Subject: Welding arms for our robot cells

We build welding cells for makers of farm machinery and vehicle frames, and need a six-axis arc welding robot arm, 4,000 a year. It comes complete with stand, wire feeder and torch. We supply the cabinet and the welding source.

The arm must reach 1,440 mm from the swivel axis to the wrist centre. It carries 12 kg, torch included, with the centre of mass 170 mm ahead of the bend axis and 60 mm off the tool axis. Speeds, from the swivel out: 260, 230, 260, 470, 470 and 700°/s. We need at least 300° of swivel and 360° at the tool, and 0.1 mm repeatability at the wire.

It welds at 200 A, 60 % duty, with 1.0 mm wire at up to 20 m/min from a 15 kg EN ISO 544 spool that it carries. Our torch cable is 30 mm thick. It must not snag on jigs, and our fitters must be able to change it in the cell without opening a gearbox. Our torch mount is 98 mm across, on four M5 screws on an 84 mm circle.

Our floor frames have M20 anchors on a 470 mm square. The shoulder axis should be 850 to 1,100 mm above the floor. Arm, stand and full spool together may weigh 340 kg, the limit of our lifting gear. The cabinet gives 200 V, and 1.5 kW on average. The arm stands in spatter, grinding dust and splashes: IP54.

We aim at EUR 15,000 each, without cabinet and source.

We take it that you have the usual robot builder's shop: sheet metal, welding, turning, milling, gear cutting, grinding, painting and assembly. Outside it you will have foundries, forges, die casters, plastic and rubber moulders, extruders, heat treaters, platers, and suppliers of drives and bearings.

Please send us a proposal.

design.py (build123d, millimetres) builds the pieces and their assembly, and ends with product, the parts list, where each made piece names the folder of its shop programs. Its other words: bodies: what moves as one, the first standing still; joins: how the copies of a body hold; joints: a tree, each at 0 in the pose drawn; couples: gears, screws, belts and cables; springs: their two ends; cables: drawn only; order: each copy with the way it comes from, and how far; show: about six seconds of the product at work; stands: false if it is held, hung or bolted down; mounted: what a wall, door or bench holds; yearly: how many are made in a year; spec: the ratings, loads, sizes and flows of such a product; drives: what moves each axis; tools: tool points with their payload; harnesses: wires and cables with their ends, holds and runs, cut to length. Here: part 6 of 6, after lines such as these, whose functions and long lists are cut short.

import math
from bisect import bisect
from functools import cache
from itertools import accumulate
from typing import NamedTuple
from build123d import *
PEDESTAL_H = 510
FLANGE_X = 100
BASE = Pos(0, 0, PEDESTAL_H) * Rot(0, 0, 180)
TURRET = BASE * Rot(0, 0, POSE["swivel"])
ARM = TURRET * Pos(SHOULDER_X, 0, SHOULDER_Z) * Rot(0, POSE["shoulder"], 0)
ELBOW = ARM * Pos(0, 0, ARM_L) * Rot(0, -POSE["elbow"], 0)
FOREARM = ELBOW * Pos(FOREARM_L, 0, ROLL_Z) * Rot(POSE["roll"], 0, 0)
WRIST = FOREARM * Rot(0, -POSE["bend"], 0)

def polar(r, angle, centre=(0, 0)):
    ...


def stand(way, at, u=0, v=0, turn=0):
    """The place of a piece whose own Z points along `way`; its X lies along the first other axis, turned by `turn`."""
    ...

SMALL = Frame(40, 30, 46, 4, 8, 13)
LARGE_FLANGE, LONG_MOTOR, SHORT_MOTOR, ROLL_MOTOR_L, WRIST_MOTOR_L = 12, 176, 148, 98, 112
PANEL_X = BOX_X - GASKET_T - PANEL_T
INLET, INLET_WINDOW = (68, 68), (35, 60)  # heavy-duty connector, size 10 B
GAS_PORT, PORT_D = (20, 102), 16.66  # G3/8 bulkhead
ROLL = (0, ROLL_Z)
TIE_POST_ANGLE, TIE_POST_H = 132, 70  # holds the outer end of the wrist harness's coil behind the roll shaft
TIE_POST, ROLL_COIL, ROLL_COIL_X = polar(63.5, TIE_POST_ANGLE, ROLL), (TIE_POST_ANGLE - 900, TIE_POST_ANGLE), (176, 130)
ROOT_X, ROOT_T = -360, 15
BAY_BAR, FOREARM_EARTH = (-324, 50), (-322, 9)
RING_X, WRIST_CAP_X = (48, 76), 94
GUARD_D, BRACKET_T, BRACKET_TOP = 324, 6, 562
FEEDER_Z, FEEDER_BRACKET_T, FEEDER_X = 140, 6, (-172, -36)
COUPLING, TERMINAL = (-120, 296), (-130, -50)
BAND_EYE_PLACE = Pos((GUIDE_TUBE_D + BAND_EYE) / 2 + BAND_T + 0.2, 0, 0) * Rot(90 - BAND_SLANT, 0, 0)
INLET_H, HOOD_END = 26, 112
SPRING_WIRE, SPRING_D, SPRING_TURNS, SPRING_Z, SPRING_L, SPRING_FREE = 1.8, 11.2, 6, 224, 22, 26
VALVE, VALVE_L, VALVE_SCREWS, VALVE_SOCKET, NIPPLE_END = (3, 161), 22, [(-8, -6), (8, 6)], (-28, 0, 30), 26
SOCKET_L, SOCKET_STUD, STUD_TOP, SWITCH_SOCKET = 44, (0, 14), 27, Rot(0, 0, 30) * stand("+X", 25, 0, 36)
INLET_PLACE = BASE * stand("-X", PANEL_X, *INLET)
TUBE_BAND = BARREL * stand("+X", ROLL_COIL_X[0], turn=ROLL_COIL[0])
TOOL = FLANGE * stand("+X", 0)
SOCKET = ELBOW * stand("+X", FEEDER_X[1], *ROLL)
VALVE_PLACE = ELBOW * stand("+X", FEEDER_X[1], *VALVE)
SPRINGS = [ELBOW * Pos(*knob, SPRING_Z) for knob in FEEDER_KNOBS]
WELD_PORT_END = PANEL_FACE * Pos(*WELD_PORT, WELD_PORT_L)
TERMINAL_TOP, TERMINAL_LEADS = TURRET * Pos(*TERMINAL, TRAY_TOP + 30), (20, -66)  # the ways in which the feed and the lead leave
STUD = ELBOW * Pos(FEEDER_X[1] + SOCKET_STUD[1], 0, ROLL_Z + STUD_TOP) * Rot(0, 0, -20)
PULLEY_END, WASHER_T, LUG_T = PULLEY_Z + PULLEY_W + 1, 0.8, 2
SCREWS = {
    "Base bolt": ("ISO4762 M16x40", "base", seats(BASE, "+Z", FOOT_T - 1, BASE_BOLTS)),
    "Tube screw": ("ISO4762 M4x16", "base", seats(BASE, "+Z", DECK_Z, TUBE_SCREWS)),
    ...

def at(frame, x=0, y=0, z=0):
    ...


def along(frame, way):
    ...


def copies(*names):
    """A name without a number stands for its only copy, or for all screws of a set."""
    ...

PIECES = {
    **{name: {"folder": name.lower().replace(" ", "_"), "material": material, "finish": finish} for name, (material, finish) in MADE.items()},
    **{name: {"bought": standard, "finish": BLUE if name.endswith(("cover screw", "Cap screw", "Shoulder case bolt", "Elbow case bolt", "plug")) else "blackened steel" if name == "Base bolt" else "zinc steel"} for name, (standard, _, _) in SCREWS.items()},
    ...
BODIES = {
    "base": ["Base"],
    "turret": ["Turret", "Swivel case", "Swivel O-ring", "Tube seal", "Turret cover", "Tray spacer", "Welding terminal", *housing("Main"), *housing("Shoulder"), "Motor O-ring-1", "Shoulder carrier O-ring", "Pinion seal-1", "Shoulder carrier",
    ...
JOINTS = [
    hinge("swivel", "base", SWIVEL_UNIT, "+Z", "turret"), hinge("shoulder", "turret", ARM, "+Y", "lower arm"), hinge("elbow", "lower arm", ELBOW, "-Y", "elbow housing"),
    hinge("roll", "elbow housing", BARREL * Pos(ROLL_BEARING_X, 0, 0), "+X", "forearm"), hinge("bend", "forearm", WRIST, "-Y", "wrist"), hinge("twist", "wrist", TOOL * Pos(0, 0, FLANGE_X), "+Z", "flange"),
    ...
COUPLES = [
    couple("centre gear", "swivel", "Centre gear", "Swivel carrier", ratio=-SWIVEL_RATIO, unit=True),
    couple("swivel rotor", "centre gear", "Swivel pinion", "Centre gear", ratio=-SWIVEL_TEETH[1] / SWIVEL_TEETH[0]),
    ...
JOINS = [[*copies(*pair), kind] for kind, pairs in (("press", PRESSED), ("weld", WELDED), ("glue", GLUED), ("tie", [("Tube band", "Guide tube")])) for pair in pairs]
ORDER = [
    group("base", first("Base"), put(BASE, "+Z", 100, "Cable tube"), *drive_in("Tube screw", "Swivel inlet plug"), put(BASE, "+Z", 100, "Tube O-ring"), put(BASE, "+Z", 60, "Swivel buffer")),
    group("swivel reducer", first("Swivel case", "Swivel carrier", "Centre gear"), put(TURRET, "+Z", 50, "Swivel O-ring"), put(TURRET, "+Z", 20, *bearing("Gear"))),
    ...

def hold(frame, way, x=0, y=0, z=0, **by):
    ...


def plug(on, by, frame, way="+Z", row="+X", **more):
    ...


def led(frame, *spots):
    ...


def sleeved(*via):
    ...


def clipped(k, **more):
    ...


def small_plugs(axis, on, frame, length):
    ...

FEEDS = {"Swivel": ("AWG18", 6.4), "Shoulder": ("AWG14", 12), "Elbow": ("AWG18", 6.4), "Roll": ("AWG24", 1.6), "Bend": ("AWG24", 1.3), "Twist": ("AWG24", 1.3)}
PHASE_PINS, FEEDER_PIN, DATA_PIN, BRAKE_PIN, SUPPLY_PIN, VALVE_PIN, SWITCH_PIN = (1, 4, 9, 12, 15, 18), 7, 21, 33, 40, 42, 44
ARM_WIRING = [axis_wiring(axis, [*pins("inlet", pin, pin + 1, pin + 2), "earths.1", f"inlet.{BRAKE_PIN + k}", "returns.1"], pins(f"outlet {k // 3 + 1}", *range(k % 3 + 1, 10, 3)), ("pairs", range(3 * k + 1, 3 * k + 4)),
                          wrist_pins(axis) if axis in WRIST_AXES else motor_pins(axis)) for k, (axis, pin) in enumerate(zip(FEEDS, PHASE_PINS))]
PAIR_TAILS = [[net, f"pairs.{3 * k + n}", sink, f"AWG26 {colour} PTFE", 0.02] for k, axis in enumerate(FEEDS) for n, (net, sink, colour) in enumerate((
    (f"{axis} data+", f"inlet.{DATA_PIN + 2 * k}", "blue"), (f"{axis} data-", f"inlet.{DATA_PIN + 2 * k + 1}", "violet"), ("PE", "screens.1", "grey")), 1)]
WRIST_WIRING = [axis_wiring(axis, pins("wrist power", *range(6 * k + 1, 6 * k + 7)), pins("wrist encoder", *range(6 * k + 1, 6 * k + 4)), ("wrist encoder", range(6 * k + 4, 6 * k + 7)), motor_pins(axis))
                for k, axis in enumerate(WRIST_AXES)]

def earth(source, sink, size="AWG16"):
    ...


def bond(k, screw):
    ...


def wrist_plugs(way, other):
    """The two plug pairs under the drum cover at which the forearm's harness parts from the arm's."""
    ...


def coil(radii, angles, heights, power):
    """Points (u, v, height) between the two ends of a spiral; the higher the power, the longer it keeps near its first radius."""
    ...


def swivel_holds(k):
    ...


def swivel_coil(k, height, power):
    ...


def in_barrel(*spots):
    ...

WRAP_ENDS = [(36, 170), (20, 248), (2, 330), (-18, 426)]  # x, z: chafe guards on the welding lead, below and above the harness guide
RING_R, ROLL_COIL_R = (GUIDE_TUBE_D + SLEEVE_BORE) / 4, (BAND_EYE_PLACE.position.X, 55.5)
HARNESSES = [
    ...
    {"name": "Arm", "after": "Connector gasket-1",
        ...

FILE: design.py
     "wires": [*[wire for wires, _ in ARM_WIRING for wire in wires],
               *PAIR_TAILS, ["Brake-", f"inlet.{BRAKE_PIN + len(FEEDS)}", "returns.1", "AWG20 grey PTFE", 3],
               *[[net, f"inlet.{pin + n}", f"{end}.{n + 1}", f"{size} {colour} PTFE", amps] for pin, end, size, amps, *poles in (
                   (SUPPLY_PIN, "supply", "AWG22", 0.75, ("5V_IN", "red"), ("0V", "black")), (FEEDER_PIN, "feeder", "AWG20", 3.5, ("Feed+", "red"), ("Feed-", "black")),
                   (VALVE_PIN, "valve", "AWG24", 0.3, ("Valve+", "brown"), ("Valve-", "grey")), (SWITCH_PIN, "collision", "AWG26", 0.02, ("Collision+", "yellow"), ("Collision-", "white")))
                 for n, (net, colour) in enumerate(poles)],
               earth("inlet.PE", "frame earth.1", "2.5 mm2"), earth("inlet.PE", "earths.1", "2.5 mm2"), earth("earths.1", "earth.1"), earth("earths.1", "bond.1"), earth("earths.1", "screens.1", "AWG20")],
     "cables": [*[pair for _, pair in ARM_WIRING], {"kind": "PU gas hose", "d": 6, "from": "gas in", "to": "gas out"}]},
    {"name": "Wrist", "after": "Tie post-1",  # drawn through the open roll shaft before the guide tube goes in
     "ends": {**wrist_plugs("+Y", "Arm"), "drum": bond(1, "Drum earth screw-2"), "forearm": bond(2, "Forearm earth screw-1"),
              **small_plugs("Bend", "Wrist encoder-1", SMALL, WRIST_MOTOR_L), **small_plugs("Twist", "Wrist encoder-2", SMALL, WRIST_MOTOR_L)},
     "holds": {"barrel": hold(ELBOW, (0, *polar(1, TIE_POST_ANGLE + 55)), ROLL_COIL_X[1], *polar(ROLL_COIL_R[1], TIE_POST_ANGLE, ROLL), tie="Tie post-1"),
               "tube": hold(TUBE_BAND * BAND_EYE_PLACE, "+Z", by="Tube band-1", after="Tube band-1"),
               "bay": hold(FOREARM, "-Y", BAY_BAR[0], -32, BAY_BAR[1] - 8, tie="Forearm-1")},
     "runs": [sleeved("wrist power", 85, *led(ELBOW, (132, -60, 205), (136, -58, 228)), "barrel"), sleeved("wrist encoder", 56, "barrel"), ["drum", 150, *led(ELBOW, (178, -108, 200), (152, -72, 236)), "barrel"],
              sleeved("tube", 670, *in_barrel(*coil(ROLL_COIL_R, ROLL_COIL, ROLL_COIL_X, 1.2)), "barrel"),
              sleeved("tube", 242, *in_barrel(*[(*polar(RING_R, a), x) for x, a in ((180, 272), (197, 222), (217, 172), (239, 128), (262, 100), (284, 90), (305, 90))]), "bay"), ["bay", 50, "forearm"],
              *[sleeved("bay", 235, *led(FOREARM, (-305, -54, 30), (-268, -40, 26), (-263, 0, 42), (-260, 52, 45)), f"Bend {name}") for name in ("power", "encoder")],
              *[["bay", 75, *led(FOREARM, (-306, -60, 48)), f"Twist {name}"] for name in ("power", "encoder")]],
     "wires": [*[wire for wires, _ in WRIST_WIRING for wire in wires], earth("drum.1", "forearm.1")], "cables": [pair for _, pair in WRIST_WIRING]},
    {"name": "Torch gas", "after": "Socket boot-1",
     "ends": {"valve": plug("Gas valve-1", "fitting", VALVE_PLACE * stand("+X", NIPPLE_END - VALVE[0], *SOCKET_STUD)), "socket": plug("Torch socket-1", "fitting", SOCKET * stand("+X", NIPPLE_END, *SOCKET_STUD))},
     "runs": [["valve", 190, *led(ELBOW, (-22, 105, 180)), "socket"]],
     "cables": [{"kind": "white PU gas hose", "d": 6, "from": "valve", "to": "socket"}]},
    {"name": "Collision lead", "after": "Torch screw-1",  # lies along the torch cable
     "ends": {"socket": plug("Torch socket-1", "lead", SOCKET * Pos(0, 8, SOCKET_L)), "switch": plug("Torch mount-1", "lead", TOOL * Pos(8, 0, 140), "-Z")},
     "runs": [sleeved("socket", 800, *led(FOREARM, (ROOT_X, 0, 4), (-215, 0, 8), (-70, 0, 26)), at(WRIST, RING_X[0]), "switch")],
     "wires": [["Collision+", "socket.1", "switch.1", "AWG26 yellow PTFE", 0.02], ["Collision-", "socket.2", "switch.2", "AWG26 white PTFE", 0.02]]},
    {"name": "Welding lead", "after": "Socket screw-1",
     "ends": {"terminal": plug("Terminal screw-1", "ring M8", TERMINAL_TOP * Pos(0, 0, LUG_T) * Rot(0, 0, TERMINAL_LEADS[1]), "+X", "+Z"), "socket": plug("Socket screw-1", "ring M8", STUD, "+X", "+Z")},
     "holds": {**{f"clip {k}": clipped(k) for k in (1, 2, 3, 4)}, **{f"wrap {k}": hold(ARM, "+Z", x, -200, z) for k, (x, z) in enumerate(WRAP_ENDS, 1)}},
     "runs": [["terminal", 93, "clip 1", 700, *led(TURRET, (0, -250, 260), (170, -250, 310), (230, -230, 440)), "wrap 1"], {"via": ["wrap 1", 80, "wrap 2"], "cover": "conduit 18"}, ["wrap 2", 56, "clip 2", 28, "wrap 3"],
              {"via": ["wrap 3", 98, "wrap 4"], "cover": "conduit 18"},
              ["wrap 4", 396, *led(ARM, (-10, -203, 590), (80, -203, 665)), "clip 3", 255, *led(ELBOW, (148, -203, 178), (108, -182, 216), (58, -125, 226)), "clip 4", 93, *led(ELBOW, (36, -35, 225), (14, -16, 229)), "socket"]],
     "wires": [["Weld+", "terminal.1", "socket.1", "60 mm2 black silicone", 155]]},  # 200 A at 60 % duty
    {"name": "Welding feed", "after": "Connector gasket-1",  # four thin leads, which coil easily
     "ends": {"port": plug("Port screw-1", "ring M10", WELD_PORT_END * Rot(0, 0, -60), "+X", "+Z"),
              "terminal": plug("Terminal screw-1", "ring M8", TERMINAL_TOP * Rot(0, 0, TERMINAL_LEADS[0]), "+X", "+Z", after="Terminal screw-1")},
     "holds": swivel_holds(1),
     "runs": [["port", 170, *led(BASE, (-175, -18, 40), (-135, 2, 33)), "base"],
              sleeved("turret", 116, "stem", 125, *led(TURRET, (-17, 10, 77), (-36, 4, 56), (-41, -20, 41)), "disc", 1275, *swivel_coil(1, 19, 1.3), "base"), sleeved("turret", 150, *led(TURRET, (-48, -28, 272)), "terminal")],
     "wires": [["Weld+", "port.1", "terminal.1", "16 mm2 black PTFE", 39]] * 4},
    {"name": "Controller cable",
     "ends": {"hood": plug("Inlet-1", "heavy-duty 46", INLET_PLACE * Pos(0, 0, HOOD_END), drawn="Hood-1", amps=16), "cabinet": {"by": "open", "at": at(BASE, -800, INLET[0], 12 - PEDESTAL_H), "out": along(BASE, "+X")}},
     "runs": [["hood", 790, *led(BASE, (-450, INLET[0], -20), (-560, INLET[0], -260)), "cabinet"]],
     "cables": [{"kind": "ready-made hybrid robot cable", "d": 22, "from": "hood", "to": "cabinet", "amps": 12}]},
    {"name": "Gas hose",
     "ends": {"port": plug("Gas port-1", "fitting", BASE * stand("-X", PANEL_X - 24, *GAS_PORT)), "bottle": {"by": "open", "at": at(BASE, -800, GAS_PORT[0], 6 - PEDESTAL_H), "out": along(BASE, "+X")}},
     "runs": [["port", 880, *led(BASE, (-411, GAS_PORT[0], 5), (-552, GAS_PORT[0], -221)), "bottle"]],
     "cables": [{"kind": "blue PU gas hose", "d": 10, "from": "port", "to": "bottle"}]},
]

# Supply rails; all but the arc's come from the cabinet through the inlet:
#   motors   200 V three-phase from six servo amplifiers: 6.4 A swivel and 12 A shoulder on pins 1-6; 6.4 A elbow, 1.6 A roll, 1.3 A bend and twist on pins 9-20; harnesses "Arm" and "Wrist"
#   brakes   24 V, 0.5 A each, from the brake board's six outputs on pins 33-38, back on pin 39
#   encoders 5 V, 0.75 A on pins 40 and 41, fused and shared out by the encoder board, whose cell gives 3.6 V for backup; six screened pairs on pins 21-32 take the data to the amplifiers
#   feeder   24 V, 3.5 A from the welding source's feed drive on pins 7 and 8; gas valve 24 V, 0.3 A on pins 42 and 43
#   switch   the torch mount's collision contact, by "Collision lead", the torch socket and pins 44 and 45 to the safety board
#   earth    from the inlet's leading contact to the base casting, the connector plate and each motor, and by a bonding wire across the joints to the elbow housing and the forearm
#   arc      up to 36 V, 200 A at 60 % duty, from the welding source to the base's port, then harnesses "Welding feed" and "Welding lead" and the torch cable; back through the work
# The stop buttons are on the cabinet and the pendant: they open the amplifiers' contactors and drop all brakes.
FEEDER_GUARD = ["elbow housing", at(ELBOW, -347, 0, 154), along(ELBOW, (-0.6, 0, -0.8))]
SPOOL_GUARD = ["turret", at(TURRET, COUPLING[0], COUPLING[1] - 6, 720), along(TURRET, (0, 0.28, -0.96))]
# Conduits for the welding wire: the torch cable, the spool's conduit and its two bend guards.
# The torch cable also carries the arc's current and the gas from the torch socket to the torch mount
CONDUITS = [
    {"d": 30, "finish": "#24262c rubber", "through": [["elbow housing", at(SOCKET, z=44), along(ELBOW, "+X")], *[["forearm", at(FOREARM, x, 0, z), along(FOREARM, "+X")] for x, z in ((ROOT_X, 0), (-215, 4), (-70, 26))],
                                                       ["wrist", at(WRIST, RING_X[0]), along(WRIST, "+X")], ["flange", at(TOOL, z=140), along(TOOL, "+Z")]]},
    {"d": 11, "finish": "black rubber", "through": [FEEDER_GUARD, ["lower arm", at(ARM, -165, 10, 470), along(ARM, (0.2, 0.1, -1))], ["turret", at(TURRET, 3, 130, 810), along(TURRET, (-0.65, 0.7, -0.3))], SPOOL_GUARD]},
    {"d": 22, "finish": "#55585e rubber", "through": [["elbow housing", at(ELBOW, FEEDER_X[0] - 24, *ROLL), along(ELBOW, "-X")], FEEDER_GUARD]},
    {"d": 22, "finish": "#55585e rubber", "through": [SPOOL_GUARD, ["turret", at(TURRET, *COUPLING, BRACKET_TOP + 26), along(TURRET, "-Z")]]},
]


def drive(joint, motor, k, rated, peak, speed, **more):
    return {"joint": joint, "by": [f"{motor} stator-{k}", f"{motor} rotor-{k}"], "rated": rated, "peak": peak, "speed": speed, "brake": True, **more}


product = {
    "name": "Six-axis hollow-wrist arc welding robot, 1440 mm reach",
    "yearly": 4000,
    "pieces": PIECES,
    "bodies": {body: copies(*names, *[name for name, (_, on, _) in SCREWS.items() if on == body]) for body, names in BODIES.items()},
    "joins": JOINS,
    "joints": JOINTS,
    "couples": COUPLES,
    # Motor torque x ratio x efficiency, or the reducer's rating where that is less. Ratios: 117, 120, 107, 60, 76.5, 42.3; at top speed the motors turn 4600 to 6000 rpm.
    "drives": [drive("swivel", "Main", 1, 300, 890, 260), drive("shoulder", "Shoulder", 1, 600, 1500, 230), drive("elbow", "Main", 2, 245, 610, 260),
               drive("roll", "Roll", 1, 25, 75, 470), drive("bend", "Wrist", 1, 25, 56, 470), drive("twist", "Wrist", 2, 12, 30, 700, **{"with": "bend"}),
               {"joint": "feed", "by": ["Feeder motor-1", "Feed pinion-1"], "rated": 2, "peak": 5, "speed": 1800}],  # 20 m of wire a minute
    "springs": [{"copy": f"Pressure spring-{k}", "from": ["elbow housing", at(place, z=SPRING_L)], "to": [f"pressure arm {k}", at(place)]} for k, place in enumerate(SPRINGS, 1)],
    "tools": [{"on": "Tool flange-1", "at": at(TOOL, z=FLANGE_X), "payload_kg": 12}],
    "harnesses": HARNESSES,
    "cables": CONDUITS,
    "order": ORDER,
    "show": [{"move": {"swivel": -40, "shoulder": -22, "elbow": 10, "roll": -50, "bend": 25, "twist": -150}, "seconds": 1.5},
             {"move": {"swivel": -22, "shoulder": 16, "elbow": 14, "roll": -28, "bend": -4, "twist": -130}, "seconds": 1.2},
             {"move": {"swivel": 22, "shoulder": 16, "elbow": 14, "roll": 28, "bend": -4, "twist": 90, "spool": 120, "feed": -1440}, "seconds": 2.5, "steady": True},
             {"move": {"swivel": 0, "shoulder": 0, "elbow": 0, "roll": 0, "bend": 0, "twist": 0}, "seconds": 1.2}],
    "stands": False,
    "mounted": ["Foot plate-1"],
    # The arm's 150 kg, with my estimates of 120 kg for the pedestal and 30 kg for spool, feeder, torch and brackets.
    "spec": {"grams": 300000, "volts": 200, "watts": 1500, "ip": 54,
             "flows": [{"of": "argon", "bar": 3, "in": at(VALVE_PLACE, z=VALVE_L + 7), "out": at(VALVE_PLACE, NIPPLE_END - VALVE[0] - 1, *SOCKET_STUD), "bore": 2.5}]},
}
